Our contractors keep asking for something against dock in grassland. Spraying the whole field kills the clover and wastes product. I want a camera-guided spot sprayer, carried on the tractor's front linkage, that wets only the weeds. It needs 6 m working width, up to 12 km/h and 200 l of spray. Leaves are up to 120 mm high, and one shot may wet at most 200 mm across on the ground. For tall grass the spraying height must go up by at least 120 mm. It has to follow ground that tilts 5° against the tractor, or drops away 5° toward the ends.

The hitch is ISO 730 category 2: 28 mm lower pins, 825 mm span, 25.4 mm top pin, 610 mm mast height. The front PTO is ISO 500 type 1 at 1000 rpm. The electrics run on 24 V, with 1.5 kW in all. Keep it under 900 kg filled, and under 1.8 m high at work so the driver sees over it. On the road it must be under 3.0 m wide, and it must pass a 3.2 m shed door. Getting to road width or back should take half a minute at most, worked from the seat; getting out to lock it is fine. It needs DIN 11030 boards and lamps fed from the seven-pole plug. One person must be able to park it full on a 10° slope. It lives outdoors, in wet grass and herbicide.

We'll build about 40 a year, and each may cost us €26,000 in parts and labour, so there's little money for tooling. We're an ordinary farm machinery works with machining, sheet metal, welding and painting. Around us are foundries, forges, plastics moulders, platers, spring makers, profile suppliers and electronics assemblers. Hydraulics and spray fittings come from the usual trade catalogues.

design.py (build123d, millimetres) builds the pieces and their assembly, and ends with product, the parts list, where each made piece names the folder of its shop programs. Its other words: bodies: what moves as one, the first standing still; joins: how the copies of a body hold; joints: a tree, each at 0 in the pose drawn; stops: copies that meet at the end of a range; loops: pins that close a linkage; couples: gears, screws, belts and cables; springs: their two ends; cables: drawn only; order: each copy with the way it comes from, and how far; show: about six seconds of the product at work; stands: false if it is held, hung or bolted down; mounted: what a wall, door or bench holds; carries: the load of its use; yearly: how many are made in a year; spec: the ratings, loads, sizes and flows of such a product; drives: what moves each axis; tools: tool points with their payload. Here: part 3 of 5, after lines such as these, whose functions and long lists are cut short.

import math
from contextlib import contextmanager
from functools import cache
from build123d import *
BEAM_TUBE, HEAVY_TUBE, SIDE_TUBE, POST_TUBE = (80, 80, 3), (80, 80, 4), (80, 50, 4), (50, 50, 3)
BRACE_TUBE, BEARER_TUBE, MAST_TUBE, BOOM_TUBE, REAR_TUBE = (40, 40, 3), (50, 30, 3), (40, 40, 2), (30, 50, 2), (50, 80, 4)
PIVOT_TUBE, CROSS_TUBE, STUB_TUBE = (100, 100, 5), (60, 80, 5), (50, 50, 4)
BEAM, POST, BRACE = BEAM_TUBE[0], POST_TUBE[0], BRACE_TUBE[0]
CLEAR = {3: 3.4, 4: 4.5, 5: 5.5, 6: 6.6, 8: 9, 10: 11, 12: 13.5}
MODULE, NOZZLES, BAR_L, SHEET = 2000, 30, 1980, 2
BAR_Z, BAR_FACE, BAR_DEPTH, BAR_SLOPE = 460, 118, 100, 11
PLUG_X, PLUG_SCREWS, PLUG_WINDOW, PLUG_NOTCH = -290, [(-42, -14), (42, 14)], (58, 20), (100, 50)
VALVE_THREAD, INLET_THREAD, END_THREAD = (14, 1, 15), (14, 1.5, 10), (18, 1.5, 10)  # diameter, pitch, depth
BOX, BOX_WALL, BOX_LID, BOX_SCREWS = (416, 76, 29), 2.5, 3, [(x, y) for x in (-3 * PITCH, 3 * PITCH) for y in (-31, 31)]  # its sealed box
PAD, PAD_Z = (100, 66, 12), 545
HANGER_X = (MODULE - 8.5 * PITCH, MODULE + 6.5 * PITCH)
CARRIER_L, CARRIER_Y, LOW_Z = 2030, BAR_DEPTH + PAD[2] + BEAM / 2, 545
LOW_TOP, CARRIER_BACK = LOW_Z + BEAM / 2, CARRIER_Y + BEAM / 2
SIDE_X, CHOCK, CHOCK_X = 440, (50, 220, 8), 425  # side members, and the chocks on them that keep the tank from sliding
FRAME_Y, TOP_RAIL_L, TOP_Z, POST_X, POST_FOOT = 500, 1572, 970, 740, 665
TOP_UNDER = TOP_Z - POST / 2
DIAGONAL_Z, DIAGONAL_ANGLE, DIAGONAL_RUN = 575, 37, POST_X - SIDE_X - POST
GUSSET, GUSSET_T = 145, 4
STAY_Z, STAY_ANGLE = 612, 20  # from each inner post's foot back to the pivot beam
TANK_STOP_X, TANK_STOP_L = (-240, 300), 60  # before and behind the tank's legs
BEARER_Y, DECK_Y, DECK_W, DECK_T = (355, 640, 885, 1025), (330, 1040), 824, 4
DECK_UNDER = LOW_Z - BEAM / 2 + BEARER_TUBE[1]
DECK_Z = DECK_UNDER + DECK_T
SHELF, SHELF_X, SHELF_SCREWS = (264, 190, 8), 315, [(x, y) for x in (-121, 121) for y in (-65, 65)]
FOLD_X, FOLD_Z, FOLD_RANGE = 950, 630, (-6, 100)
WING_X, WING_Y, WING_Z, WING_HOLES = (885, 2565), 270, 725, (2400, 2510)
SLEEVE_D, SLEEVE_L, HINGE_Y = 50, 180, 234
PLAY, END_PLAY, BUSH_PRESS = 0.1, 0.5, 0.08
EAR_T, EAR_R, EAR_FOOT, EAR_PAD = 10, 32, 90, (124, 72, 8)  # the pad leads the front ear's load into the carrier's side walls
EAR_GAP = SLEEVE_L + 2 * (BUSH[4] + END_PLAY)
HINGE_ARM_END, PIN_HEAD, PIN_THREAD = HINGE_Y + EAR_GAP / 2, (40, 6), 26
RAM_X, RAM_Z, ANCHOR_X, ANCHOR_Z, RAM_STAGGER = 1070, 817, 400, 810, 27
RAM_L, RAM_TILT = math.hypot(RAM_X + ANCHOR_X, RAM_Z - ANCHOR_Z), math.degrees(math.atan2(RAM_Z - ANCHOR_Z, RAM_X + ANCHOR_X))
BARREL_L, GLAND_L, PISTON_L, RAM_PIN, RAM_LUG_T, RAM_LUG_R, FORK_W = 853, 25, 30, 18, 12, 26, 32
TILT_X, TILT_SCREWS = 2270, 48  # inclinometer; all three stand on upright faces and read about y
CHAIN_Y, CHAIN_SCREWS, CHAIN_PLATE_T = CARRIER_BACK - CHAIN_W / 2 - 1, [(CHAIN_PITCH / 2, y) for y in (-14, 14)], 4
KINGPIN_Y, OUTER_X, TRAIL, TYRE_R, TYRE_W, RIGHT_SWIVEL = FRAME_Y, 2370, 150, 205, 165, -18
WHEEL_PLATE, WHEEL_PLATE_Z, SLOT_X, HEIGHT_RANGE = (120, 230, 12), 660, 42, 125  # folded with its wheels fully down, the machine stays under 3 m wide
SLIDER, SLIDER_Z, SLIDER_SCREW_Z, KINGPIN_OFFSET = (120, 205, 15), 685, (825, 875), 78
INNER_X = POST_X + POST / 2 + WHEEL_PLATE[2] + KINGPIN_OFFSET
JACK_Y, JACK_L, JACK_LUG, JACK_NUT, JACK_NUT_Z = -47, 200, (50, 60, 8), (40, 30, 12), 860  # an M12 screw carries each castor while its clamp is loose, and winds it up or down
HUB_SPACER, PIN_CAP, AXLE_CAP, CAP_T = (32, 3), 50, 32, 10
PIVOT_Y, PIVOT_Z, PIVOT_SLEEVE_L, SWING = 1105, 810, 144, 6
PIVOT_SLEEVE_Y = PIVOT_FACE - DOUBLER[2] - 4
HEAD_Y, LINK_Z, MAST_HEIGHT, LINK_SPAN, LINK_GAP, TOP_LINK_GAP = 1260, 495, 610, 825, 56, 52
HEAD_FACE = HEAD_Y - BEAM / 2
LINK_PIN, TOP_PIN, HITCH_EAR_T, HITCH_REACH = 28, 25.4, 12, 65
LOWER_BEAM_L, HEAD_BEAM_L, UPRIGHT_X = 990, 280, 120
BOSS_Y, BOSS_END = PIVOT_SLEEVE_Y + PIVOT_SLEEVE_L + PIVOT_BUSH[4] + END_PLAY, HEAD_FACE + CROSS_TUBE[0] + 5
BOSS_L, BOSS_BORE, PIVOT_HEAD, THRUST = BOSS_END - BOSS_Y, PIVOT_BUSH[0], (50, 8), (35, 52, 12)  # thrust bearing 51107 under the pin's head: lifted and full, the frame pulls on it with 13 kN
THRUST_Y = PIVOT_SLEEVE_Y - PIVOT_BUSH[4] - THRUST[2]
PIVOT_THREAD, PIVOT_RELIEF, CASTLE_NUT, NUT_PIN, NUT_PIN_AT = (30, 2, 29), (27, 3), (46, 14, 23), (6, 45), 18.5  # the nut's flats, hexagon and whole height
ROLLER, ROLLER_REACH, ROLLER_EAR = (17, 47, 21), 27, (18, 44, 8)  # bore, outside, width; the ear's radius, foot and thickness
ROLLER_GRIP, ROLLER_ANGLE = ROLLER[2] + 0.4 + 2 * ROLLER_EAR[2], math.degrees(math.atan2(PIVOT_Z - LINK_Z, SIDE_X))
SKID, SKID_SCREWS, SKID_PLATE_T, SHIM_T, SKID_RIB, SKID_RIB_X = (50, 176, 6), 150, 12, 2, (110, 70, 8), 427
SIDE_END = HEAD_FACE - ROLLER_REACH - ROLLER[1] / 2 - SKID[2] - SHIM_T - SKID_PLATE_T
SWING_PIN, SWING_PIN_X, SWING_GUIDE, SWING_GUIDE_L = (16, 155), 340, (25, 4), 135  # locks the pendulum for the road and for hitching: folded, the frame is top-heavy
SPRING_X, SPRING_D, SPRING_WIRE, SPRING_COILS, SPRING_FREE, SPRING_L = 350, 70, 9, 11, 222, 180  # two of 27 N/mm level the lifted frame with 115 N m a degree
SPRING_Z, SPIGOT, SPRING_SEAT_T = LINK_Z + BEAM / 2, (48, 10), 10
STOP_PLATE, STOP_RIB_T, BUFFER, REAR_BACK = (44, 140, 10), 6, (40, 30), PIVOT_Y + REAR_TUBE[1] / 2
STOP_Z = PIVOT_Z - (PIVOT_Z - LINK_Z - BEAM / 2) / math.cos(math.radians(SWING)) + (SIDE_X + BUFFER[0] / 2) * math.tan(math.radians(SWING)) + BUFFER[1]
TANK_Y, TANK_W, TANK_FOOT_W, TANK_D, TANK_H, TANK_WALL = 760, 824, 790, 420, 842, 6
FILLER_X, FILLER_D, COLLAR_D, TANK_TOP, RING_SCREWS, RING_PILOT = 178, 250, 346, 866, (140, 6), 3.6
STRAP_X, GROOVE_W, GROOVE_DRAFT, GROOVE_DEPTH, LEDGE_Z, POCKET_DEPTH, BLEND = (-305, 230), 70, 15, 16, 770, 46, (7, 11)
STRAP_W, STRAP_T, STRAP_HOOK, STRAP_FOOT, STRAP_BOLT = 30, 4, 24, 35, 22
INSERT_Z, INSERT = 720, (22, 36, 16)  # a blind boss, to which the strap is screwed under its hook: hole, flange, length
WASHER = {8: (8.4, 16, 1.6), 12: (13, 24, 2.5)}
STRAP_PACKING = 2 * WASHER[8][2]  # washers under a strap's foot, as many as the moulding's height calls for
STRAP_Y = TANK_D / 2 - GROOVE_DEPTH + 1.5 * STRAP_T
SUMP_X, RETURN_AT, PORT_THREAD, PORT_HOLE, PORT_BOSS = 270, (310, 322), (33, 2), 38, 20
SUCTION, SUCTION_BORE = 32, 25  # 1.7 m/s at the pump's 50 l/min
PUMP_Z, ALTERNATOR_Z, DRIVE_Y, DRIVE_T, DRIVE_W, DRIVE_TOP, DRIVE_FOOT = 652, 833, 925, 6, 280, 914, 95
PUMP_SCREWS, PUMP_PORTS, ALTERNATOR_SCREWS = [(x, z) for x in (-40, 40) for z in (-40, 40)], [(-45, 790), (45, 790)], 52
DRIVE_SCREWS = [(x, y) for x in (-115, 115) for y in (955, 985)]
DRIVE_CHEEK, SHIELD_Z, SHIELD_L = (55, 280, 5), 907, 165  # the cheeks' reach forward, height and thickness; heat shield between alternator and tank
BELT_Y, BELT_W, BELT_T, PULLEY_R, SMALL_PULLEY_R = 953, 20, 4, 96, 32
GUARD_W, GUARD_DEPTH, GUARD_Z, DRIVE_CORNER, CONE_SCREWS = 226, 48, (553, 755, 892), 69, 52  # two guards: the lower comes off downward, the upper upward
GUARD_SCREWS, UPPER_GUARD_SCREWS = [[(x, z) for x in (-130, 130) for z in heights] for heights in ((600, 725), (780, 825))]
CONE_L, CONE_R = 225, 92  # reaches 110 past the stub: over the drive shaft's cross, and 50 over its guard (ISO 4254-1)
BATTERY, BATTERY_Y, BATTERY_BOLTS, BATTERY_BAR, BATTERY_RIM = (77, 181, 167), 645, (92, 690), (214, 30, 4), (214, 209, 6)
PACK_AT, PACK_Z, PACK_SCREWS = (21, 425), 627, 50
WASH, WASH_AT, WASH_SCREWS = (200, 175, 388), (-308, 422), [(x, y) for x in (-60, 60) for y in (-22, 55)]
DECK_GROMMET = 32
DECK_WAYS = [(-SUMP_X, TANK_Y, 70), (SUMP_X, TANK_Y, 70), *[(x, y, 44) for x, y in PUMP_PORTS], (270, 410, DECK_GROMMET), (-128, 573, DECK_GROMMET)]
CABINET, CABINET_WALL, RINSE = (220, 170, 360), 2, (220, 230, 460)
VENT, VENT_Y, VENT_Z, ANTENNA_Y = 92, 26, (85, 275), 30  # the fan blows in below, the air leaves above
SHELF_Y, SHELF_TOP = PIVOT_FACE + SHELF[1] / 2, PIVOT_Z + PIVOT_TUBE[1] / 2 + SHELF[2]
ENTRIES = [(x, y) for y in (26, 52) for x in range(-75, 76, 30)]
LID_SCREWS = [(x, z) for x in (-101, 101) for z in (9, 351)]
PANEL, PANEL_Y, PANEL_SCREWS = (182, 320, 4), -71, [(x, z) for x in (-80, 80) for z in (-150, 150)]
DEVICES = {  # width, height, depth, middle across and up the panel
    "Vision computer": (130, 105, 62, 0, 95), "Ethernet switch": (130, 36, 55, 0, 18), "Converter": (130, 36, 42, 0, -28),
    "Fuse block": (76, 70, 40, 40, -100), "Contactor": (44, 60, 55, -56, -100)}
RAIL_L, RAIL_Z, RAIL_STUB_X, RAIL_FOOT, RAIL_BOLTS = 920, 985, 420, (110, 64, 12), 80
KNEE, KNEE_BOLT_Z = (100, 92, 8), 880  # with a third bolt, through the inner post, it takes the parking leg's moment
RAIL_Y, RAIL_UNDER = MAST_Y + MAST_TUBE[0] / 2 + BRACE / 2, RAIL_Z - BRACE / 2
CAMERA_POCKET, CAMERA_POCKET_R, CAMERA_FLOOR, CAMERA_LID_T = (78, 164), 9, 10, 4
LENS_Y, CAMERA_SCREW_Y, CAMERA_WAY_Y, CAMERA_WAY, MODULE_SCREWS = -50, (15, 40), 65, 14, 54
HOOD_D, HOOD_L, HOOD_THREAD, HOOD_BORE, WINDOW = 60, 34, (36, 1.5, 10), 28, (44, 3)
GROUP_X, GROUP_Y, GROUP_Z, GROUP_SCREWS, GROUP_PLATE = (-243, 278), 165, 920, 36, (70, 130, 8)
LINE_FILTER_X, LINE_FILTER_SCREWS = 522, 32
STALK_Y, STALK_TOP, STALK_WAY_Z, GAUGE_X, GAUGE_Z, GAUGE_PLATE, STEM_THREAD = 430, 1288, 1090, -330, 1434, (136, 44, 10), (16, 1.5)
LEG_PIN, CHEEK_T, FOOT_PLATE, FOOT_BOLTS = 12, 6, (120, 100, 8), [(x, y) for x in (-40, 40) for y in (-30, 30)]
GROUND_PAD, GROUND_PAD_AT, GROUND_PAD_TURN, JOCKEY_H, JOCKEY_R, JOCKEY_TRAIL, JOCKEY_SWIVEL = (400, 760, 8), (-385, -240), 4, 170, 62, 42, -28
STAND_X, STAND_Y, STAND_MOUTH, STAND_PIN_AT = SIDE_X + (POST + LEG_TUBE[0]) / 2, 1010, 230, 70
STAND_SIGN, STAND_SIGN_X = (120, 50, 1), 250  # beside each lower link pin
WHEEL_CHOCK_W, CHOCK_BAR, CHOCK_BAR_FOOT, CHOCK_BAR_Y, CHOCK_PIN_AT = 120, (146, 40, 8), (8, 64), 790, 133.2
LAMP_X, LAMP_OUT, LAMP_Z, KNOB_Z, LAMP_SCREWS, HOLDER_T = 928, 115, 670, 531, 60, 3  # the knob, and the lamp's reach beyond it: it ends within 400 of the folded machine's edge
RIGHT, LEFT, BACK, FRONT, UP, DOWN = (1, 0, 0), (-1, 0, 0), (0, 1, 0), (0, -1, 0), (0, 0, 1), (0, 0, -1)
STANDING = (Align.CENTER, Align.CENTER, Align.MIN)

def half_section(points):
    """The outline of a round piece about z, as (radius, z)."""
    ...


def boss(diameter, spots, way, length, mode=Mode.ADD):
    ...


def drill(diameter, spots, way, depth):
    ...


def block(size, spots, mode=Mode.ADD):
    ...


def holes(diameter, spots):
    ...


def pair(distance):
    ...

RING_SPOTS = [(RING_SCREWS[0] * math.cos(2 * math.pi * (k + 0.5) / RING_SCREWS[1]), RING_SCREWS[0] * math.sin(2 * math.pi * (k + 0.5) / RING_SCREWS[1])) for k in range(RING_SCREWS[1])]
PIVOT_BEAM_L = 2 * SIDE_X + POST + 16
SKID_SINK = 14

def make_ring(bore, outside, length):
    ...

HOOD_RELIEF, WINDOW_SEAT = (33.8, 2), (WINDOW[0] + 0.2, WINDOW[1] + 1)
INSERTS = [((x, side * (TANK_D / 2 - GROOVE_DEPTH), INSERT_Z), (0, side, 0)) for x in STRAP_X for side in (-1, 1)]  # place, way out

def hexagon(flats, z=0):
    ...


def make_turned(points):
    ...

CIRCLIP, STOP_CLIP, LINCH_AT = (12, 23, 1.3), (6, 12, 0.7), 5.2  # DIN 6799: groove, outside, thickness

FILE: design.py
def make_box_lid():
    with BuildPart() as lid:
        with BuildSketch():
            Rectangle(*BOX[:2])
            holes(CLEAR[4], BOX_SCREWS)
        extrude(amount=BOX_LID)
    return lid.part


def barb(spot, way, diameter, length=30):
    """A hose tail with its bore."""
    boss(diameter, [spot], way, length)
    drill(diameter - 6, [spot], way, length)


INLET_L, INLET_FILTER_L = 38, 100


def make_inlet():
    with BuildPart() as inlet:
        extrude(hexagon(17), amount=8)
        boss(INLET_THREAD[0], [(0, 0, 0)], DOWN, INLET_THREAD[2])
        boss(16, [(0, 0, 0)], UP, INLET_L)
        drill(9, [(0, 0, -INLET_THREAD[2])], UP, INLET_L + INLET_THREAD[2])
    return inlet.part


def make_inlet_filter():
    # The centre bar's pressure filter; each wing has its line filter
    inlet = make_inlet()
    with BuildPart() as unit:
        add(inlet)
        boss(28, [(0, 0, 10)], UP, INLET_FILTER_L - 40)
        boss(16, [(0, 0, 10)], UP, INLET_FILTER_L - 10)
        drill(22, [(0, 0, 14)], UP, INLET_FILTER_L - 48)
        drill(9, [(0, 0, 0)], UP, INLET_FILTER_L)
    return unit.part


def make_flush_cock():
    """Drawn shut."""
    with BuildPart() as cock:
        extrude(hexagon(17), amount=28)
        boss(INLET_THREAD[0], [(0, 0, 0)], DOWN, INLET_THREAD[2])
        boss(12, [(0, 0, 0)], UP, 38)
        boss(7, [(0, 0, 18)], FRONT, 11)
        block((14, 2.5, 7), [(0, -11.5, 14.5)])
        drill(8, [(0, 0, -INLET_THREAD[2])], UP, INLET_THREAD[2] + 12)
        drill(8, [(0, 0, 24)], UP, 14)
    return cock.part


def make_end_plug():
    with BuildPart() as plug:
        boss(END_THREAD[0], [(0, 0, 0)], DOWN, 9)
        extrude(hexagon(8), amount=-5, mode=Mode.SUBTRACT)
    return plug.part


PLUG_GLAND = (56, 27)


def make_bar_plug():
    with BuildPart() as plug:
        block((72, 34, 42), [(0, 0, 0)])
        fillet(plug.edges().group_by(Axis.Z)[-1], 4)
        block((96, 38, 4), [(0, 0, 0)])
        block((PLUG_WINDOW[0] - 6, PLUG_WINDOW[1] - 4, 8), [(0, 0, -8)])
        boss(20, [(0, 0, PLUG_GLAND[1])], RIGHT, PLUG_GLAND[0])
        drill(CLEAR[4], PLUG_SCREWS, UP, 4)
    return plug.part


def make_inclinometer():
    with BuildPart() as sensor:
        block((TILT_SCREWS + 14, 36, 5), [(0, 0, 0)])
        block((34, 36, 20), [(0, 0, 0)])
        drill(CLEAR[4], [(x, 0, 0) for x in pair(TILT_SCREWS)], UP, 5)
    return sensor.part


def make_camera():
    with BuildPart() as camera:
        block((MODULE_SCREWS + 12, 42, 3), [(0, 0, 0)])
        block((42, 42, 34), [(0, 0, 0)])
        boss(26, [(0, 0, 0)], DOWN, CAMERA_FLOOR + HOOD_L - WINDOW_SEAT[1] - 1)
        drill(CLEAR[4], [(x, 0, 0) for x in pair(MODULE_SCREWS)], UP, 3)
    return camera.part


def make_window():
    return make_turned([(0, 0), (WINDOW[0] / 2, 0), (WINDOW[0] / 2, WINDOW[1]), (0, WINDOW[1])])


def make_filler_ring():
    with BuildPart() as ring:
        revolve(half_section([(112, -18), (FILLER_D / 2 - 1, -18), (FILLER_D / 2 - 1, 0), (151, 0), (151, 5), (149, 8), (112, 8)]), Axis.Z)
        drill(5.2, [(x, y, 0) for x, y in RING_SPOTS], UP, 8)
    return ring.part


def make_filler_lid():
    with BuildPart() as lid:
        revolve(half_section([(0, 4), (107, 4), (107, -20), (112, -20), (112, 0), (130, 0), (130, 5), (118, 9), (60, 12), (56, 28), (0, 30)]), Axis.Z)
        for turn in (0, 90):
            with Locations(Pos(Z=6) * Rot(Z=turn + 20)):
                Box(226, 14, 21, align=STANDING)
    return lid.part


SUMP_DROP, SUMP_REACH, JET_L = 48, 52, 45


def make_tank_boss():
    r = PORT_THREAD[0] / 2
    return make_turned([(r, -TANK_WALL), (PORT_HOLE / 2, -TANK_WALL), (PORT_HOLE / 2, 0), (29, 0), (29, 4), (24, 6), (24, PORT_BOSS), (r, PORT_BOSS)])


def make_strap_boss():
    hole, flange, length = INSERT
    return make_turned([(4, STRAP_T), (flange / 2, STRAP_T), (flange / 2, 0), (hole / 2, 0), (hole / 2, -length), (0, -length), (0, STRAP_T - 14), (4, STRAP_T - 14)])


def make_tank_port(ways=()):
    """Screws into a tank boss along -z; straight, or with tails to the sides and a drain plug."""
    with BuildPart() as port:
        boss(PORT_THREAD[0], [(0, 0, 0)], DOWN, PORT_BOSS)
        extrude(hexagon(46), amount=10)
        boss(40 if ways else 18, [(0, 0, 0)], UP, SUMP_DROP + 20 if ways else JET_L)
        for way in ways:
            boss(SUCTION, [(0, 0, SUMP_DROP)], way, SUMP_REACH)
            drill(SUCTION_BORE, [(0, 0, SUMP_DROP)], way, SUMP_REACH)
        if ways:
            extrude(hexagon(22, SUMP_DROP + 20), amount=8)
        drill(SUCTION_BORE + 1 if ways else 12, [(0, 0, -PORT_BOSS)], UP, PORT_BOSS + (SUMP_DROP + 15 if ways else JET_L))
    return port.part


PUMP_L, PUMP_TAIL, PTO_L = 180, 92, 170  # the stub is ISO 500 type 1


def make_pump():
    with BuildPart() as pump:
        boss(132, [(0, 0, 0)], FRONT, PUMP_L)
        boss(110, [(-118, -95, 0)], RIGHT, 236)
        for side in (-1, 1):
            boss(136, [(side * 96, -95, 0)], (side, 0, 0), 26)
            boss(70, [(side * 96, -95, 0)], (side, 0, 0), 42)
        boss(70, [(0, -135, 0)], UP, 112)  # air chamber
        for (x, y), diameter in zip(PUMP_PORTS, (SUCTION, 20)):
            barb((x, y - DRIVE_Y, 0), DOWN, diameter, PUMP_TAIL)
        drill(35.2, [(0, 0, 0)], FRONT, 150)
        drill(51, [(0, -60, 0)], FRONT, 31)
        drill(10, [(x, 0, z) for x, z in PUMP_SCREWS], FRONT, 20)
    return pump.part


KEY, KEY_Y = (10, 28, 8), 30


def make_pump_shaft():
    with BuildPart() as shaft:
        boss(35, [(0, -149.5, 0)], BACK, PTO_L + 149.5)
        boss(50, [(0, -60.5, 0)], FRONT, 30)
        boss(42, [(0, 0.5, 0)], BACK, BELT_Y - DRIVE_Y - BELT_W / 2 - 3)  # the pulley stops on this shoulder, 3 clear of the bolts' heads
        with BuildSketch(Plane.XZ.offset(-PTO_L)):  # ISO 500 type 1: 35 across, six splines
            Circle(20)
            Circle(14.5, mode=Mode.SUBTRACT)
            with PolarLocations(15, 6):
                Rectangle(12, 8.7, mode=Mode.SUBTRACT)
        extrude(amount=76, mode=Mode.SUBTRACT)
        block(KEY, [(0, KEY_Y, 12.5)], Mode.SUBTRACT)
    return shaft.part


def make_key():
    with BuildPart() as key:
        Box(*KEY, align=STANDING)
    return key.part


def pulley_outline(radius, bore, hub):
    edge = BELT_W / 2 + 0.5
    return [(bore, -edge - 2), (radius + 5, -edge - 2), (radius + 5, -edge), (radius, -edge), (radius, edge), (radius + 5, edge), (radius + 5, edge + 2), *hub]


def make_pump_pulley():
    edge = BELT_W / 2 + 2.5
    with BuildPart() as pulley:
        revolve(half_section(pulley_outline(PULLEY_R, 17.5, [(PULLEY_R - 8, edge), (PULLEY_R - 8, -4), (30, -4), (30, 21), (17.5, 21)])), Axis.Z)
        block((KEY[0], 21, 60), [(0, -10.5, -30)], Mode.SUBTRACT)
        drill(8, [(0, 0, 16.5)], BACK, 40)
    return pulley.part


def make_alternator():
    with BuildPart() as alternator:
        boss(124, [(0, 0, 0)], FRONT, 130)
        boss(104, [(0, 0, 0)], FRONT, 160)
        with BuildSketch(Plane.XZ.offset(12)):
            with PolarLocations(62, 14):
                Rectangle(10, 9)
        extrude(amount=34, mode=Mode.SUBTRACT)
        drill(17.2, [(0, 0, 0)], FRONT, 140)
        drill(81, [(0, -30, 0)], FRONT, 81)
        drill(8, [(x, 0, 0) for x in pair(2 * ALTERNATOR_SCREWS)], FRONT, 18)
    return alternator.part


def make_alternator_rotor():
    reach = BELT_Y - DRIVE_Y
    with BuildPart() as rotor:
        revolve(half_section(pulley_outline(SMALL_PULLEY_R, 0, [(0, BELT_W / 2 + 2.5)])), Axis.Z)
        boss(17, [(0, 0, 0)], DOWN, reach + 139.5)
        boss(80, [(0, 0, -reach - 30.5)], DOWN, 80)
    return rotor.part


def make_belt():
    span = ALTERNATOR_Z - PUMP_Z
    lean = math.asin((PULLEY_R - SMALL_PULLEY_R) / span)
    with BuildPart() as belt:
        with BuildSketch():
            for grow, mode in ((BELT_T, Mode.ADD), (0, Mode.SUBTRACT)):
                big, small = PULLEY_R + grow, SMALL_PULLEY_R + grow
                low, high = [[(side * r * math.cos(lean), y + r * math.sin(lean)) for side in (-1, 1)] for r, y in ((big, 0), (small, span))]
                with BuildLine():
                    ThreePointArc(low[0], (0, -big), low[1])
                    Line(low[1], high[1])
                    ThreePointArc(high[1], (0, span + small), high[0])
                    Line(high[0], low[0])
                make_face(mode=mode)
        extrude(amount=BELT_W / 2, both=True)
    return belt.part


def make_pto_cone():
    with BuildPart() as cone:
        revolve(half_section([(30, 0), (68, 0), (CONE_R, CONE_L), (CONE_R - 3, CONE_L), (65, 3), (30, 3)]), Axis.Z)
        drill(CLEAR[6], [(x, 0, 0) for x in pair(2 * CONE_SCREWS)], UP, 3)
    return cone.part


POLE_X, POLE_Y, POLE_H, POLE_CAP = 18, -72, 8, 20


def make_battery():
    with BuildPart() as battery:
        Box(*BATTERY, align=STANDING)
        boss(14, [(x, POLE_Y, BATTERY[2]) for x in pair(2 * POLE_X)], UP, POLE_H)
        drill(5, [(x, POLE_Y, BATTERY[2] + POLE_H) for x in pair(2 * POLE_X)], DOWN, 10)
    return battery.part


def make_pole_terminal(radius=9):
    return make_turned([(0, -8), (2.5, -8), (2.5, 0), (radius, 0), (radius, POLE_CAP - 3), (radius - 3, POLE_CAP), (0, POLE_CAP)])


def make_pole_fuse():
    return make_pole_terminal(12)


PACK_TOP, PACK_PORTS = 232, [(x, y) for x in (-16, 16) for y in (-26, 26)]


def make_pack_block():
    with BuildPart() as pack:
        block((70, 120, 160), [(0, 0, 0)])
        block((58, 84, PACK_TOP - 14), [(0, 0, 0)])
        boss(34, [(0, -78, 186)], BACK, 156)  # valve coils
        boss(26, [(-10, -80, 60)], BACK, 30)  # relief valve
        boss(16, [(x, y, 0) for x, y in PACK_PORTS], UP, PACK_TOP)
        drill(10, [(0, y, 0) for y in pair(PACK_SCREWS)], UP, 20)
    return pack.part


def make_pack_reservoir():
    return make_turned([(0, 0), (66, 0), (80, 14), (80, 112), (82, 114), (82, 120), (80, 122), (80, 154), (74, 160), (0, 160)])


def make_pack_motor():
    with BuildPart() as motor:
        boss(114, [(0, 0, 0)], UP, 150)
        boss(90, [(0, 0, 0)], UP, 172)
        boss(46, [(0, 78, 30)], UP, 80)  # starting relay
    return motor.part


def hollow_tank(size):
    """A small tank's wall, standing on z = 0."""
    with BuildPart() as tank:
        Box(*size, align=STANDING)
        fillet(tank.edges(), 22)
        offset(amount=-4, mode=Mode.SUBTRACT)
    return tank.part


def make_wash_tank():
    shell = hollow_tank(WASH)
    with BuildPart() as tank:
        add(shell)
        boss(20, [(x, y, 0) for x, y in WASH_SCREWS], UP, 18)
        drill(8, [(x, y, 0) for x, y in WASH_SCREWS], UP, 14)
        boss(60, [(30, -30, WASH[2] - 2)], UP, 10)
    return tank.part


def make_wash_tap():
    with BuildPart() as tap:
        boss(50, [(0, 0, 0)], UP, 18)
        boss(10, [(0, 0, 12)], FRONT, 50)
    return tap.part


def make_rinse_tank():
    shell = hollow_tank(RINSE)
    with BuildPart() as tank:
        add(shell)
        block((SHELF[0] - 4, 154, 5), [(0, 0, 0)])
        drill(CLEAR[6], [(x, y, 0) for x, y in SHELF_SCREWS], UP, 5)
        boss(110, [(0, 0, RINSE[2] - 2)], UP, 20)
        barb((0, 39, 5), DOWN, SUCTION, 45)
    return tank.part


def make_cabinet():
    width, depth, height = CABINET
    with BuildPart() as cabinet:
        Box(*CABINET, align=STANDING)
        block((width - 2 * CABINET_WALL, depth, height - 2 * CABINET_WALL), [(0, CABINET_WALL, CABINET_WALL)], Mode.SUBTRACT)
        block((20, 154, 5), [(x, 0, 0) for x in pair(width + 20)])
        block((16, 14, 16), [(x, depth / 2 - 7, z - 8) for x, z in LID_SCREWS])
        boss(12, [(x, PANEL_Y, height / 2 + z) for x, z in PANEL_SCREWS], FRONT, depth / 2 + PANEL_Y)
        drill(5, [(x, PANEL_Y, height / 2 + z) for x, z in PANEL_SCREWS], FRONT, 10)
        drill(5, [(x, depth / 2, z) for x, z in LID_SCREWS], FRONT, 14)
        drill(CLEAR[6], [(x, y, 0) for x, y in SHELF_SCREWS], UP, 5)
        drill(15, [(x, y, 0) for x, y in ENTRIES], UP, CABINET_WALL)
        block((2 * CABINET_WALL, VENT, VENT), [(-width / 2, VENT_Y, z - VENT / 2) for z in VENT_Z], Mode.SUBTRACT)
        boss(28, [(0, ANTENNA_Y, height)], DOWN, 16)
        drill(STEM_THREAD[0], [(0, ANTENNA_Y, height)], DOWN, 16)
    return cabinet.part


FAN_DEPTH = 26


def make_air_outlet(depth=12):
    """A louvred frame outside the wall, and its filter box behind it, with two snap hooks."""
    with BuildPart() as vent:
        block((VENT + 24, VENT + 24, 4.5), [(0, 0, 0)])
        block((VENT - 0.4, VENT - 0.4, depth), [(0, 0, -depth)])
        block((VENT + 1.2, 16, 3), [(0, 0, -CABINET_WALL - 3)])
        block((VENT - 14, 6, depth + 4.5), [(0, y, -depth) for y in range(-36, 37, 12)], Mode.SUBTRACT)
    return vent.part


def make_filter_fan():
    return make_air_outlet(FAN_DEPTH)


def make_antenna():
    return make_turned([(0, -16), (8, -16), (8, 0), (28, 0), (28, 12), (20, 24), (0, 28)])


STOP_AT, CAB_SOCKET_AT, SOCKET_AT = LID_FITTINGS = (0, 300), (0, 205), (0, 110)  # in the cabinet's lid, toward the driver


def make_cabinet_lid():
    with BuildPart() as lid:
        with BuildSketch():
            Rectangle(CABINET[0], CABINET[2], align=(Align.CENTER, Align.MIN))
            holes(CLEAR[5], LID_SCREWS)
            holes(22, LID_FITTINGS)
        extrude(amount=4)
    return lid.part


def make_stop_button():
    return make_turned([(0, -20), (11, -20), (11, 0), (15, 0), (15, 12), (9, 12), (9, 18), (20, 18), (20, 26), (12, 32), (0, 33)])


def make_light_socket():
    return make_turned([(0, -20), (11, -20), (11, 0), (34, 0), (34, 8), (24, 10), (24, 44), (19, 44), (19, 14), (0, 14)])


def make_cab_socket():
    return make_turned([(0, -20), (11, -20), (11, 0), (16, 0), (16, 22), (13, 24), (13, 48), (6, 56), (0, 56)])  # with the cab box's plug in it


CAB_BOX, CAB_STOP_X = (150, 62, 52), 40  # the driver takes it into the cab; parked, it sticks on the headstock


def make_cab_box():
    with BuildPart() as box:
        Box(*CAB_BOX, align=STANDING)
        fillet(box.edges().filter_by(Axis.Z), 8)
        boss(22, [(x, 0, CAB_BOX[2]) for x in (-48, -12)], UP, 8)  # fold and unfold, which run only while they are held
        boss(16, [(0, 0, CAB_BOX[2] / 2)], LEFT, CAB_BOX[0] / 2 + 18)
        drill(22, [(CAB_STOP_X, 0, CAB_BOX[2])], DOWN, 20)
    return box.part


def make_roller_race():
    bore, _, width = ROLLER
    half = [(bore / 2, width / 2), (15, width / 2), (15, width / 2 - 2.5), (11, width / 2 - 2.5)]
    return make_turned(half + [(r, -z) for r, z in reversed(half)])


def make_roller():
    _, outside, width = ROLLER
    half = [(11.05, width / 2 - 2.6), (15.1, width / 2 - 2.6), (15.1, width / 2 - 0.5), (outside / 2 - 1, width / 2 - 0.5), (outside / 2, width / 2 - 1.5)]
    return make_turned(half + [(r, -z) for r, z in reversed(half)])


def make_device(name):
    width, height, depth, _, _ = DEVICES[name]
    with BuildPart() as device:
        block((width, height, depth), [(0, 0, 0)])
        block((width + 22, 24, 3), [(0, 0, 0)])
        drill(CLEAR[4], [(x, 0, 0) for x in pair(width + 12)], UP, 3)
        if depth > 60:
            block((4, height, 10), [(x, 0, depth - 10) for x in range(-56, 57, 16)], Mode.SUBTRACT)
    return device.part


VALVE_TOP, VALVE_UNDER, ELBOW_X, ELBOW_DROP, TAIL_X = RAIL_UNDER - GROUP_PLATE[2] - GROUP_Z, -35, 82, 48, 72


def valve_body():
    with BuildPart() as body:
        block((56, 50, VALVE_TOP - VALVE_UNDER), [(0, 0, VALVE_UNDER)])
        boss(62, [(0, 0, 0)], FRONT, 40)
        boss(30, [(0, 0, 0)], FRONT, 52)
        boss(38, [(-50, 0, 0)], RIGHT, 100)
        drill(6, [(x, 0, VALVE_TOP) for x in pair(GROUP_SCREWS)], DOWN, 14)
        drill(26, [(0, 0, VALVE_UNDER)], UP, 14)
        drill(19, [(0, 0, VALVE_UNDER)], UP, 40)
    return body.part


def make_selector():
    body = valve_body()
    with BuildPart() as valve:
        add(body)
        boss(36, [(-ELBOW_X - 18, 0, 0)], RIGHT, 2 * ELBOW_X + 36)
        boss(SUCTION, [(x, 0, 0) for x in pair(2 * ELBOW_X)], DOWN, ELBOW_DROP)
        drill(SUCTION_BORE, [(x, 0, 0) for x in pair(2 * ELBOW_X)], DOWN, ELBOW_DROP)
        drill(24, [(-ELBOW_X - 12, 0, 0)], RIGHT, 2 * ELBOW_X + 24)
    return valve.part

def make_distributor():
    body = valve_body()
    with BuildPart() as valve:
        add(body)
        barb((-TAIL_X, 0, 0), RIGHT, 16, 2 * TAIL_X)
        barb((14, 0, 0), BACK, 20, 52)
        barb((-16, 0, 0), BACK, 10, 52)
        boss(20, [(42, 0, 0)], UP, 36)  # pressure sensor
    return valve.part


def make_filter_head():
    return make_turned([(9, 12), (13, 12), (13, 0), (22, 0), (24, -18), (36, -28), (36, -50), (9, -50)])


def make_orange_ring():
    with BuildPart() as ring:
        boss(82, [(0, 0, -50)], DOWN, 48)
        with BuildSketch(Plane.XY.offset(-50)):
            with PolarLocations(41, 12):
                Rectangle(5, 5)
        extrude(amount=-48)
        drill(18, [(0, 0, -50)], DOWN, 48)
    return ring.part


BOWL_OUTLET, REGULATOR_OUTLET, REGULATOR_RETURN = (52, -204), -122, (58, -25)


def make_filter_bowl():
    with BuildPart() as bowl:
        revolve(half_section([(34, -98), (42, -98), (41, -160), (43, -160), (43, -168), (41, -168), (39, -224), (30, -232), (0, -232), (0, -226), (34, -222)]), Axis.Z)
        barb((0, 28, BOWL_OUTLET[1]), BACK, SUCTION, BOWL_OUTLET[0] - 28)
    return bowl.part


def make_regulator():
    head = make_filter_head()
    with BuildPart() as regulator:
        add(head)
        boss(18, [(0, 0, -40)], DOWN, -REGULATOR_OUTLET - 40)
        barb((0, 8, REGULATOR_RETURN[1]), BACK, 18, REGULATOR_RETURN[0] - 8)
        drill(12, [(0, 0, 0)], DOWN, -REGULATOR_OUTLET)
    return regulator.part


LINE_PORT, LINE_OUTLET = (50, -24), (50, -225)


def make_line_filter():
    with BuildPart() as unit:
        revolve(half_section([(0, 0), (31, 0), (31, -56), (27, -58), (27, -238), (20, -248), (0, -248)]), Axis.Z)
        for reach, z in (LINE_PORT, LINE_OUTLET):
            barb((0, 0, z), FRONT, 16, reach)
        drill(40, [(0, 0, -20)], DOWN, 216)
        drill(6, [(x, 0, 0) for x in pair(LINE_FILTER_SCREWS)], DOWN, 17)
    return unit.part


COCK_L, LEVER_Z = 84, -28


def make_gauge_cock():
    with BuildPart() as cock:
        revolve(half_section([(2, -COCK_L), (5, -COCK_L), (5, -62), (13, -62), (13, -50), (16, -48), (16, -14), (12, -12), (12, 0), (8, 0), (8, 18), (5, 18), (5, 6), (2, 6)]), Axis.Z)
        boss(12, [(0, -8, LEVER_Z)], FRONT, 18)
        block((6, 10, 6), [(0, -28, LEVER_Z - 3)])
        boss(11, [(0, -31, LEVER_Z)], FRONT, 4)
    return cock.part


def make_cock_lever():
    with BuildPart() as lever:
        with BuildSketch(Plane.XZ.offset(26)):
            with BuildLine():
                FilletPolyline((9, LEVER_Z - 8), (-22, -8), (-84, -6), radius=20)
            trace(line_width=14)
            with Locations((0, LEVER_Z)):
                Rectangle(6, 6, mode=Mode.SUBTRACT)
        extrude(amount=5)
    return lever.part


def make_gauge():
    rise = GAUGE_Z - STALK_TOP - 18
    with BuildPart() as gauge:
        boss(104, [(0, -22, rise)], BACK, 44)
        fillet(gauge.edges().filter_by(GeomType.CIRCLE).sort_by(Axis.Y)[0], 8)
        boss(18, [(0, 0, 0)], UP, rise - 45)
        boss(10, [(0, 0, 0)], DOWN, 10)
        extrude(hexagon(22, rise - 72), amount=14)
    return gauge.part


def make_tower_base():
    return make_turned([(0, -10), (8, -10), (8, 0), (19, 0), (19, 24), (15, 28), (15, 52), (3, 52), (3, 124), (6, 124), (6, 128), (0, 128)])  # with the tie bolt through its lights


def make_tower_light():
    return make_ring(6, 32, 34)


def make_tower_cap():
    return make_turned([(3, 0), (16, 0), (16, 6), (12, 10), (6, 10), (6, 4), (3, 4)])


def make_road_lamp():
    with BuildPart() as lamp:
        with BuildSketch():
            RectangleRounded(103, 95, 12)
        extrude(amount=24)
        fillet(lamp.faces().sort_by(Axis.Z)[-1].edges(), 4)
        boss(20, [(x, -18, 24) for x in (-27, 0, 27)], UP, 4)
        drill(5, [(x, 0, 0) for x in pair(LAMP_SCREWS)], UP, 10)
    return lamp.part


def make_indicator_lens():
    with BuildPart() as lens:
        with BuildSketch(Plane.XY.offset(24)) as outline:
            Polygon((-30, 2), (30, 2), (44, 34), (-44, 34), align=None)
            fillet(outline.vertices(), 5)
        extrude(amount=5)
    return lens.part


def make_wheel_chock():
    with BuildPart() as chock:
        with BuildSketch():
            Polygon((-125, -40), (75, -40), (75, 70), (35, 70), (-125, -28), align=None)
            Rectangle(CHOCK_BAR[1] + 1, CHOCK_BAR[2] + 0.5, mode=Mode.SUBTRACT)
        extrude(amount=WHEEL_CHOCK_W)
    return chock.part


def make_jockey_plate():
    with BuildPart() as plate:
        with BuildSketch():
            RectangleRounded(105, 85, 10)
            holes(CLEAR[8], FOOT_BOLTS)
        extrude(amount=-5)
        boss(72, [(0, 0, 0)], DOWN, 18)
        boss(20, [(0, 0, 0)], DOWN, 27)
        boss(32, [(0, 0, -26.4)], DOWN, 4)
    return plate.part


JOCKEY_AXLE = (JOCKEY_TRAIL, JOCKEY_R - JOCKEY_H)


def make_jockey_fork():
    y, z = JOCKEY_AXLE
    with BuildPart() as fork:
        with BuildSketch(Plane.YZ):
            Polygon((-36, -20), (-36, -40), (y - 16, z - 6), (y + 17, z), (y + 12, -44), (34, -20), align=None)
            with Locations((y, z)):
                Circle(18)
        extrude(amount=29, both=True)
        block((48, 300, 200), [(0, 0, -226.2)], Mode.SUBTRACT)
        boss(76, [(0, 0, -18.2)], DOWN, 8)
        drill(20.2, [(0, 0, 0)], DOWN, 30)
        boss(12, [(-35, y, z)], RIGHT, 70)
        boss(19, [(x, y, z) for x in (-35, 28)], RIGHT, 7)
    return fork.part


def make_jockey_wheel():
    half = [(6.1, 23.7), (16, 23.7), (18, 10), (46, 10), (48, 19), (JOCKEY_R - 5, 19), (JOCKEY_R, 12)]
    return make_turned(half + [(r, -z) for r, z in reversed(half)])


# ---------------------------------------------------------------- where each copy goes, on which body, joined to what, in which order
# Screws in tapped holes are set in threadlocker, which also seals those through the camera housings' floors.
PLACES, BODIES, JOINS, ORDER = {}, {"frame": []}, [], []
STEPS = [ORDER]
SIDES = {1: "right", -1: "left"}


def facing(spot, way, across=None):
    return Plane(spot, x_dir=across, z_dir=way).location


def heading(place, way=UP):
    return tuple(round(v, 6) + 0 for v in (place * Pos(way)).position - place.position)


def spot_of(place, point=(0, 0, 0)):
    return tuple(round(v, 3) for v in (place * Pos(point)).position)


def standing_plate(side, x, y, z, thickness):
    """A plate upright about y, its own x pointing outward."""
    return facing((side * x, y + side * thickness / 2, z), (0, -side, 0), (side, 0, 0))


def new_copy(piece, body, place):
    PLACES.setdefault(piece, []).append(place)
    name = f"{piece}-{len(PLACES[piece])}"
    BODIES.setdefault(body, []).append(name)
    return name


def step(names, way, travel):
    STEPS[-1].append({"put": names, "from": way, "travel": travel} if STEPS[-1] else {"put": names})


def put(piece, body, places, way=None, travel=100, **joined):
    """Copies that come from way, or along their own z; joined: weld=[copies], press=[copies] and so on."""
    by_way = {}
    for place in places if isinstance(places, list) else [places]:
        name = new_copy(piece, body, place)
        by_way.setdefault(way or heading(place), []).append(name)
        JOINS.extend([name, other, kind] for kind, others in joined.items() for other in others)
    for direction, names in by_way.items():
        step(names, direction, travel)
    return [name for names in by_way.values() for name in names]


def put_unit(parts, way, travel=100):
    """The parts (piece, body, place) of one bought unit, in one step."""
    names = [new_copy(*part) for part in parts]
    step(names, way, travel)
    return names


def by_path(*moves):
    """The last step comes in by several straight moves, given from its place outward."""
    STEPS[-1][-1] = {"put": STEPS[-1][-1]["put"], "path": moves}


@contextmanager
def group(name, way, travel):
    """What is put inside is built aside, and then comes as one."""
    STEPS.append([])
    yield
    steps = STEPS.pop()
    first = all("group" in entry for entry in STEPS[-1])
    STEPS[-1].append({"group": name, "steps": steps})
    STEPS[-1].append({"put": ["@" + name]} if first else {"put": ["@" + name], "from": way, "travel": travel})


def screws(kind, d, length, body, base, spots, way):
    return put(f"{kind} M{d}x{length}", body, [base * facing(spot, way) for spot in spots], travel=length + 5)


def bolted(kind, d, length, body, base, spots, way, grip):
    """Screws with their heads toward way, and lock nuts on the far side of grip."""
    screws(kind, d, length, body, base, spots, way)
    put(f"Lock nut M{d}", body, [base * facing(spot, way) * Pos(Z=-grip) * Rot(X=180) for spot in spots], travel=length - grip + 5)


def plug(tube, body, place, into):
    put(f"Plug {tube[0]}x{tube[1]}x{tube[2]}", body, place, travel=15, press=into)


def retain(body, place, cap="Pin cap", d=12):
    """The cap and screw on a pin's end."""
    put(cap, body, place, travel=10)
    screws("Hex bolt", d, 30, body, place, [(0, 0, CAP_T)], UP)


def bushed(piece, body, sleeve, place, length):
    put(piece, body, [place * Rot(X=180), place * Pos(Z=length)], travel=35, press=sleeve)


WORLD = Location()
CASTORS = {  # the body that carries it, the kingpin's foot, the way from its plate to the kingpin, its swivel
    "left outer": ("left wing", Pos(-OUTER_X, KINGPIN_Y), 0, 0), "left inner": ("frame", Pos(-INNER_X, KINGPIN_Y), 90, 0),
    "right inner": ("frame", Pos(INNER_X, KINGPIN_Y), -90, 0), "right outer": ("right wing", Pos(OUTER_X, KINGPIN_Y), 0, RIGHT_SWIVEL)}
WHEEL_PLATES, NAMED = {}, {}


def wheel_plate(castor, onto):
    body, foot, turn, _ = CASTORS[castor]
    WHEEL_PLATES[castor] = put("Wheel plate", body, foot * Rot(Z=turn) * facing((0, -KINGPIN_OFFSET, WHEEL_PLATE_Z), FRONT, RIGHT), heading(Rot(Z=turn), BACK), weld=onto)
    NAMED["jack lug", castor] = put("Jack lug", body, foot * Rot(Z=turn) * Pos(0, JACK_Y, WHEEL_PLATE_Z + WHEEL_PLATE[1]), heading(Rot(Z=turn), BACK), weld=WHEEL_PLATES[castor])[0]
    return WHEEL_PLATES[castor]


def ram_y(side):
    return WING_Y - side * RAM_STAGGER


def ram_place(side):
    return Pos(-side * ANCHOR_X, ram_y(side), ANCHOR_Z) * Rot(Z=90 - 90 * side) * Rot(Y=-RAM_TILT)


def chain_plate_place(side):
    return standing_plate(side, 0, CARRIER_BACK + CHAIN_PLATE_T / 2, 0, CHAIN_PLATE_T)


def stand_place(side):
    return Pos(side * STAND_X, STAND_Y, STAND_MOUTH)


def roller_axis(side):
    """From the pendulum's pivot toward a roller."""
    return heading(Rot(Y=90 + side * (ROLLER_ANGLE - 90)), RIGHT)


def roller_place(side):
    """Its y points away from the lower beam."""
    axis = roller_axis(side)
    return facing((side * SIDE_X, HEAD_FACE - ROLLER_REACH, LINK_Z), axis, Vector(FRONT).cross(Vector(axis)))


def spring_place(side):
    return Pos(side * SPRING_X, HEAD_Y, SPRING_Z)


def build_frame():
    """MAG welded in a jig, then powder coated."""
    carrier = put("Carrier", "frame", Pos(0, CARRIER_Y, LOW_Z))
    put("Bar pad", "frame", [standing_plate(1, side * (HANGER_X[1] - MODULE), BAR_DEPTH + PAD[2] / 2, PAD_Z, PAD[2]) for side in SIDES], weld=carrier)
    members, posts, rear, ends = {}, {}, [], []
    for side in SIDES:
        members[side] = put("Side member", "frame", Pos(side * SIDE_X, CARRIER_BACK, LOW_Z), BACK, weld=carrier)
        arm = put("Hinge arm", "frame", Pos(side * FOLD_X, CARRIER_BACK, LOW_Z), BACK, weld=carrier)
        pad = put("Ear pad", "frame", Pos(side * FOLD_X, CARRIER_Y, LOW_TOP), weld=carrier)
        put("Hinge ear", "frame", standing_plate(side, FOLD_X, HINGE_Y - (EAR_GAP + EAR_T) / 2, FOLD_Z, EAR_T), UP, weld=pad)
        put("Lock ear", "frame", standing_plate(side, FOLD_X, HINGE_ARM_END + EAR_T / 2, FOLD_Z, EAR_T), BACK, weld=arm)
        put("Frame chain plate", "frame", chain_plate_place(side), BACK, weld=carrier)
        put("Anchor lug", "frame", standing_plate(-side, -ANCHOR_X, ram_y(-side), ANCHOR_Z, RAM_LUG_T), UP, weld=members[side])
        ends += [(BEAM_TUBE, facing((side * CARRIER_L / 2, CARRIER_Y, LOW_Z), (side, 0, 0), BACK), carrier)]
    bearers = put("Deck bearer", "frame", [Pos(0, y, DECK_UNDER - BEARER_TUBE[1] / 2) for y in BEARER_Y], DOWN, weld=members[1] + members[-1])
    deck = put("Deck", "frame", Pos(Z=DECK_UNDER), UP, 400, weld=bearers)
    put("Battery rim", "frame", Pos(0, BATTERY_Y, DECK_Z), weld=deck)
    put("Tank stop", "frame", [Pos(x, TANK_Y + y, DECK_Z + BEARER_TUBE[0] / 2) * Rot(X=90) for x in TANK_STOP_X for y in pair(TANK_D + 2 + BEARER_TUBE[1])], UP, weld=deck)
    for side in SIDES:
        put("Tank chock", "frame", Pos(side * CHOCK_X, TANK_Y, LOW_TOP), weld=members[side])
        NAMED["stand tube", side] = put("Stand tube", "frame", stand_place(side), (side, 0, 0), weld=members[side])[0]
        bar = facing((side * (SIDE_X + POST / 2), CHOCK_BAR_Y, LOW_Z - CHOCK_BAR[2] / 2), UP, (side, 0, 0))
        NAMED["chock bar", side] = put("Chock bar", "frame", bar, (side, 0, 0), weld=members[side])
        posts[side] = put("Inner post", "frame", Pos(side * SIDE_X, FRAME_Y, LOW_TOP), weld=members[side])
        put("Rail spacer", "frame", facing((side * SIDE_X, FRAME_Y - POST / 2, KNEE_BOLT_Z), BACK), weld=posts[side])
        post = put("Rear post", "frame", Pos(side * SIDE_X, PIVOT_Y, LOW_TOP), weld=members[side])
        stop = put("Stop plate", "frame", Pos(side * SIDE_X, REAR_BACK, STOP_Z), BACK, weld=post)
        rib = put("Stop rib", "frame", facing((side * SIDE_X - STOP_RIB_T / 2, REAR_BACK, STOP_Z + STOP_PLATE[2]), RIGHT, BACK), BACK, weld=post + stop)
        seat = facing((side * SIDE_X, REAR_BACK, SPRING_Z + SPRING_L + (1 - side) * SPRING_SEAT_T / 2), (0, 0, side), (side, 0, 0))
        put("Spigot", "frame", spring_place(side) * Pos(Z=SPRING_L - SPIGOT[1]), DOWN, weld=put("Spring seat", "frame", seat, BACK, weld=post + rib))
        plate = put("Skid plate", "frame", standing_plate(side, SIDE_X, SIDE_END + SKID_PLATE_T / 2, LINK_Z, SKID_PLATE_T), BACK, weld=members[side])
        put("Skid rib", "frame", facing((side * SKID_RIB_X - SKID_RIB[2] / 2, SIDE_END, LOW_Z - BEAM / 2), RIGHT, FRONT), DOWN, weld=plate + members[side])
        rear += post
    top = put("Top rail", "frame", Pos(0, FRAME_Y, TOP_Z), weld=posts[1] + posts[-1])
    put("Rail spacer", "frame", [facing((side * RAIL_STUB_X + x, FRAME_Y - POST / 2, TOP_Z), BACK) for side in SIDES for x in pair(RAIL_BOLTS)], weld=top)
    put("Filter spacer", "frame", [Pos(side * LINE_FILTER_X + x, FRAME_Y, TOP_UNDER) for side in SIDES for x in pair(LINE_FILTER_SCREWS)], weld=top)
    for side in SIDES:
        post = put("Outer post", "frame", Pos(side * POST_X, FRAME_Y, POST_FOOT), DOWN, weld=top)
        put("Diagonal", "frame", Pos(side * (SIDE_X + POST / 2), FRAME_Y, DIAGONAL_Z) * Rot(Z=90 - 90 * side) * Rot(Y=-DIAGONAL_ANGLE), BACK, weld=post + members[side])
        put("Gusset", "frame", standing_plate(side, POST_X - POST / 2, FRAME_Y, TOP_UNDER, GUSSET_T), FRONT, weld=post + top)
        wheel_plate(SIDES[side] + " inner", post)
        ends += [(POST_TUBE, facing((side * TOP_RAIL_L / 2, FRAME_Y, TOP_Z), (side, 0, 0), BACK), top), (POST_TUBE, facing((side * POST_X, FRAME_Y, POST_FOOT), DOWN, RIGHT), post)]
    beam = put("Pivot beam", "frame", Pos(0, PIVOT_Y, PIVOT_Z), weld=rear)
    for side in SIDES:
        put("Stay", "frame", Pos(side * SIDE_X, FRAME_Y + POST / 2, STAY_Z) * Rot(Z=90) * Rot(Y=-STAY_ANGLE), (side, 0, 0), weld=beam + posts[side])
    doublers = put("Doubler", "frame", [facing((0, PIVOT_Y + side * PIVOT_TUBE[0] / 2, PIVOT_Z), (0, side, 0), RIGHT) for side in SIDES], weld=beam)
    pivot = facing((0, PIVOT_SLEEVE_Y, PIVOT_Z), BACK)
    sleeve = put("Pivot sleeve", "frame", pivot, travel=170, weld=doublers)
    put("Shelf", "frame", [Pos(side * SHELF_X, SHELF_Y, SHELF_TOP - SHELF[2]) for side in SIDES], weld=beam)
    bushed("Pivot bush", "frame", sleeve, pivot, PIVOT_SLEEVE_L)
    for tube, place, into in ends + [(PIVOT_TUBE, facing((side * PIVOT_BEAM_L / 2, PIVOT_Y, PIVOT_Z), (side, 0, 0), BACK), beam) for side in SIDES]:
        plug(tube, "frame", place, into)
    put("Deck grommet", "frame", [Pos(x, y, DECK_UNDER) for x, y, hole in DECK_WAYS if hole == DECK_GROMMET], DOWN, 15, snap=deck)
    skids = [facing((side * SIDE_X, SIDE_END + SKID_PLATE_T + SHIM_T, LINK_Z), BACK, roller_axis(side)) for side in SIDES]
    put("Skid shim", "frame", [skid * Pos(Z=-SHIM_T) for skid in skids])
    put("Skid", "frame", skids)
    put("Countersunk screw M6x20", "frame", [skid * Pos(0, y, SKID[2] - SKID_SINK / 2 + 6.72) for skid in skids for y in pair(SKID_SCREWS)], travel=25)
    NAMED["buffers"] = put("Buffer", "frame", [facing((side * SIDE_X, HEAD_Y, STOP_Z), DOWN) for side in SIDES], travel=20)


SWING_PIN_PLACE = facing((SWING_PIN_X, HEAD_Y + BEAM / 2, LINK_Z), BACK)
CAB_BOX_PLACE = Pos(0, HEAD_Y, LINK_Z + MAST_HEIGHT + BEAM / 2)


def build_headstock():
    body, rear = "headstock", HEAD_Y + BEAM / 2 + HITCH_REACH
    with group("headstock", BACK, 200):
        lower = NAMED["lower beam"] = put("Lower beam", body, Pos(0, HEAD_Y, LINK_Z))
        uprights = put("Upright", body, [Pos(x, HEAD_Y, LINK_Z + BEAM / 2) for x in pair(2 * UPRIGHT_X)], weld=lower)
        cross = put("Cross bar", body, Pos(0, HEAD_FACE + CROSS_TUBE[0] / 2, PIVOT_Z), BACK, weld=uprights)
        head = put("Head beam", body, Pos(0, HEAD_Y, LINK_Z + MAST_HEIGHT), weld=uprights)
        put("Pivot boss", body, facing((0, BOSS_Y, PIVOT_Z), BACK), travel=120, weld=cross)
        NAMED["swing guide"] = put("Swing guide", body, SWING_PIN_PLACE * Pos(Z=-SWING_GUIDE_L), travel=150, weld=lower)[0]
        put("Spigot", body, [spring_place(side) for side in SIDES], weld=lower)
        put("Roller ear", body, [roller_place(side) * Pos(Z=z) for side in SIDES for z in (-ROLLER_GRIP / 2, ROLLER_GRIP / 2 - ROLLER_EAR[2])], FRONT, weld=lower)
        forks = [("Link", side * (LINK_SPAN + LINK_GAP) / 2, LINK_Z, LINK_GAP, LINK_PIN, lower, side) for side in SIDES] + [("Top", 0, LINK_Z + MAST_HEIGHT, TOP_LINK_GAP, TOP_PIN, head, 1)]
        for kind, x, z, gap, _, beam, _ in forks:
            for edge in (x - gap / 2 - HITCH_EAR_T, x + gap / 2):
                put(f"{kind} ear", body, facing((edge, rear, z), RIGHT, DOWN), BACK, weld=beam)
        for length, z, beam in ((LOWER_BEAM_L, LINK_Z, lower), (HEAD_BEAM_L, LINK_Z + MAST_HEIGHT, head)):
            plug(HEAVY_TUBE, body, [facing((side * length / 2, HEAD_Y, z), (side, 0, 0), BACK) for side in SIDES], beam)
        for kind, x, z, gap, diameter, _, side in forks:
            grip = gap + 2 * HITCH_EAR_T
            pin = put(f"{kind} pin", body, facing((x + side * grip / 2, rear, z), (side, 0, 0), (0, 0, -side)), travel=130)
            put("Linch pin", body, Pos(x - side * (grip / 2 + LINCH_AT), rear, z + diameter / 2), travel=60, clamp=pin)
        for side, hand in SIDES.items():
            put_unit([("Roller race", body, roller_place(side)), ("Roller", f"{hand} roller", roller_place(side))], FRONT, 60)
            pin = roller_place(side) * Pos(Z=ROLLER_GRIP / 2) * Rot(Z=-90)
            put("Roller pin", body, pin, travel=60)
            put("Circlip", body, pin * Pos(Z=-ROLLER_GRIP - END_PLAY / 2 - CIRCLIP[2]), FRONT, 40)
    thrust, nut = [facing((0, y, PIVOT_Z), BACK, UP) for y in (THRUST_Y, BOSS_END)]
    with group("pivot pin", FRONT, 320):
        pin = put("Pivot pin", body, thrust * Pos(Z=-PIVOT_HEAD[1]))
        put_unit([("Thrust ring", body, thrust), ("Thrust race", "frame", thrust * Pos(Z=THRUST[2] / 2))], BACK, 300)
    put("Castle nut", body, nut, travel=35)
    put("Nut pin", body, nut * facing((0, 0, NUT_PIN_AT), RIGHT), travel=60, press=pin)
    NAMED["springs"] = put("Centring spring", "frame", [spring_place(side) for side in SIDES], BACK)  # pressed short in a clamp
    put("Swing pin", "swing pin", SWING_PIN_PLACE, travel=190)
    box, _ = put_unit([("Cab box", body, CAB_BOX_PLACE), ("Cab stop", body, CAB_BOX_PLACE * Pos(CAB_STOP_X, 0, CAB_BOX[2]))], UP)
    JOINS.append([box, *head, "magnet"])
    put("Stand sign", body, [facing((side * STAND_SIGN_X, HEAD_Y + BEAM / 2, LINK_Z), BACK, LEFT) for side in SIDES], glue=lower)


BATTERY_X = pair(BATTERY[0])


def build_drive():
    pump = Pos(0, DRIVE_Y, PUMP_Z)
    alternator, belt = Pos(0, DRIVE_Y, ALTERNATOR_Z), facing((0, BELT_Y, PUMP_Z), BACK, LEFT)
    with group("pump drive", UP, 600):
        plate = put("Drive plate", "frame", Pos(0, DRIVE_Y, DECK_Z))
        for side in SIDES:
            put("Drive cheek", "frame", facing((side * (DRIVE_W + DRIVE_CHEEK[2]) / 2 - DRIVE_CHEEK[2] / 2, DRIVE_Y, DECK_Z), RIGHT, BACK), (side, 0, 0), weld=plate)
        put("Heat shield", "frame", facing((0, DRIVE_Y, SHIELD_Z), UP, FRONT), FRONT, weld=plate)
        put_unit([("Pump", "frame", pump), ("Pump shaft", "pump shaft", pump)], FRONT, 200)
        screws("Hex bolt", 10, 20, "frame", pump, [(x, DRIVE_T, z) for x, z in PUMP_SCREWS], BACK)
        NAMED["small pulley"] = put_unit([("Alternator", "frame", alternator), ("Alternator rotor", "alternator rotor", belt * Pos(Y=ALTERNATOR_Z - PUMP_Z))], FRONT, 250)[1]
        put("Washer M8", "frame", [alternator * facing((x, DRIVE_T, 0), BACK) for x in pair(2 * ALTERNATOR_SCREWS)], travel=10)
        screws("Hex bolt", 8, 20, "frame", alternator, [(x, DRIVE_T + WASHER[8][2], 0) for x in pair(2 * ALTERNATOR_SCREWS)], BACK)
        put("Key", "pump shaft", pump * Pos(0, KEY_Y, 12.5), travel=20)
        NAMED["pulley"] = put("Pump pulley", "pump shaft", belt * Rot(Z=180), travel=170)[0]
        put("Set screw M8x12", "pump shaft", pump * facing((0, BELT_Y - DRIVE_Y + 16.5, -17.5 - 12), DOWN), travel=15)
        STEPS[-1].append({"put": [new_copy("Belt", "frame", belt)], "in_place": "wound"})
    by_path((0, 0, 8), (0, -210, 0), (0, 0, 700))
    bolted("Hex bolt", 8, 20, "frame", WORLD, [(x, y, DECK_Z + DRIVE_T) for x, y in DRIVE_SCREWS], UP, DRIVE_T + DECK_T)
    for x in BATTERY_X:
        put("Battery", "frame", Pos(x, BATTERY_Y, DECK_Z), travel=500)
    top = DECK_Z + BATTERY[2]
    poles = [Pos(x + dx, BATTERY_Y + POLE_Y, top + POLE_H) for x in BATTERY_X for dx in pair(2 * POLE_X)]
    put("Pole terminal", "frame", poles[:-1], travel=15)
    put("Pole fuse", "frame", poles[-1], travel=15)
    put("Battery bar", "frame", Pos(0, BATTERY_BOLTS[1], top), travel=400)
    bolted("Hex bolt", 8, 190, "frame", WORLD, [(x, BATTERY_BOLTS[1], top + BATTERY_BAR[2]) for x in pair(2 * BATTERY_BOLTS[0])], UP, BATTERY[2] + BATTERY_BAR[2] + DECK_T)


TANK, PACK, WASH_PLACE = Pos(0, TANK_Y, DECK_Z), Pos(*PACK_AT, DECK_Z), Pos(*WASH_AT, DECK_Z)


def build_tanks():
    with group("power pack", UP, 600):
        put_unit([("Pack block", "frame", PACK), ("Pack reservoir", "frame", facing((PACK_AT[0] + 35, PACK_AT[1], PACK_Z), RIGHT)),
                  ("Pack motor", "frame", facing((PACK_AT[0] - 35, PACK_AT[1], PACK_Z), LEFT, FRONT))], UP)
    by_path((0, -60, 0), (0, 0, 600))
    screws("Hex bolt", 10, 20, "frame", PACK, [(0, y, -DECK_T) for y in pair(PACK_SCREWS)], DOWN)
    put_unit([("Wash tank", "frame", WASH_PLACE), ("Wash tap", "frame", WASH_PLACE * facing((-50, -WASH[1] / 2, 106), FRONT, RIGHT))], UP)
    by_path((0, -45, 0), (0, 0, 600))
    screws("Hex bolt", 8, 16, "frame", WASH_PLACE, [(x, y, -DECK_T) for x, y in WASH_SCREWS], DOWN)
    filler = TANK * Pos(FILLER_X, 0, TANK_TOP)
    ports = [TANK * facing((side * SUMP_X, 0, 0), DOWN, RIGHT) for side in SIDES] + [TANK * facing((RETURN_AT[0], -TANK_D / 2, RETURN_AT[1]), FRONT)]
    inserts = [TANK * facing(spot, out) for spot, out in INSERTS]
    with group("tank", UP, 500):
        tank = put("Tank", "frame", TANK)
        put("Tank boss", "frame", ports, travel=15, weld=tank)  # spin welded
        put("Strap boss", "frame", inserts, travel=25, weld=tank)
        put_unit([("Filler ring", "frame", filler), ("Filler lid", "frame", filler * Pos(Z=8))], UP, 30)
        put("Tapping screw 4.8x16", "frame", [filler * Pos(x, y, 8) for x, y in RING_SPOTS], travel=20)
    for piece, port in zip(("Sump tee", "Sump elbow", "Return port"), ports):  # the pump draws from the leg into which its surplus returns
        put(piece, "frame", port * Pos(Z=PORT_BOSS), travel=30)
    straps = [TANK * Pos(x, side * STRAP_Y) * Rot(Z=90 + 90 * side) for x in STRAP_X for side in SIDES]
    for z in (0, WASHER[8][2]):
        put("Washer M8", "frame", [strap * Pos(0, -STRAP_BOLT, z) for strap in straps], travel=10)
    put("Tank strap", "frame", straps, travel=900)
    for strap in straps:
        bolted("Hex bolt", 8, 25, "frame", strap, [(0, -STRAP_BOLT, STRAP_PACKING + STRAP_T)], UP, STRAP_PACKING + STRAP_T + DECK_T)
    put("Button screw M8x16", "frame", [insert * Pos(Z=2 * STRAP_T) for insert in inserts], travel=20)


def build_guards():
    """They go on last, past the tank and the headstock, as they do after a belt change."""
    back = DRIVE_Y + DRIVE_T
    guard = facing((0, back, PUMP_Z), BACK, UP)
    with group("upper guard", UP, 600):
        put("Guard lid", "frame", Pos(0, back + GUARD_DEPTH / 2, GUARD_Z[2]), travel=20, weld=put("Upper guard", "frame", guard))
    by_path((0, 40, 0), (0, 0, 700))
    with group("belt guard", BACK, 180):
        sheet = put("Belt guard", "frame", guard)
        put("Clinch nut M6", "frame", [guard * facing((0, y, GUARD_DEPTH - SHEET), DOWN) for y in pair(2 * CONE_SCREWS)], travel=10, press=sheet)
    by_path((0, 135, 0), (0, 0, -450))
    screws("Socket screw", 6, 10, "frame", WORLD, [(x, back + SHEET, z) for x, z in GUARD_SCREWS + UPPER_GUARD_SCREWS], BACK)
    by_path((0, 70, 0), (0, 0, 900))
    cone = guard * Pos(Z=GUARD_DEPTH) * Rot(Z=90)
    put("PTO cone", "frame", cone, travel=400)
    screws("Socket screw", 6, 10, "frame", cone, [(x, 0, 3) for x in pair(2 * CONE_SCREWS)], UP)


CABINET_PLACE, RINSE_PLACE = Pos(-SHELF_X, SHELF_Y, SHELF_TOP), Pos(SHELF_X, SHELF_Y, SHELF_TOP)
PANEL_PLACE = CABINET_PLACE * facing((0, PANEL_Y, CABINET[2] / 2), BACK, LEFT)
LID_PLACE = CABINET_PLACE * facing((0, CABINET[1] / 2, 0), BACK, LEFT)
VENT_PLACES = [CABINET_PLACE * facing((-CABINET[0] / 2, VENT_Y, z), LEFT, FRONT) for z in VENT_Z]
ANTENNA_PLACE = CABINET_PLACE * Pos(0, ANTENNA_Y, CABINET[2])
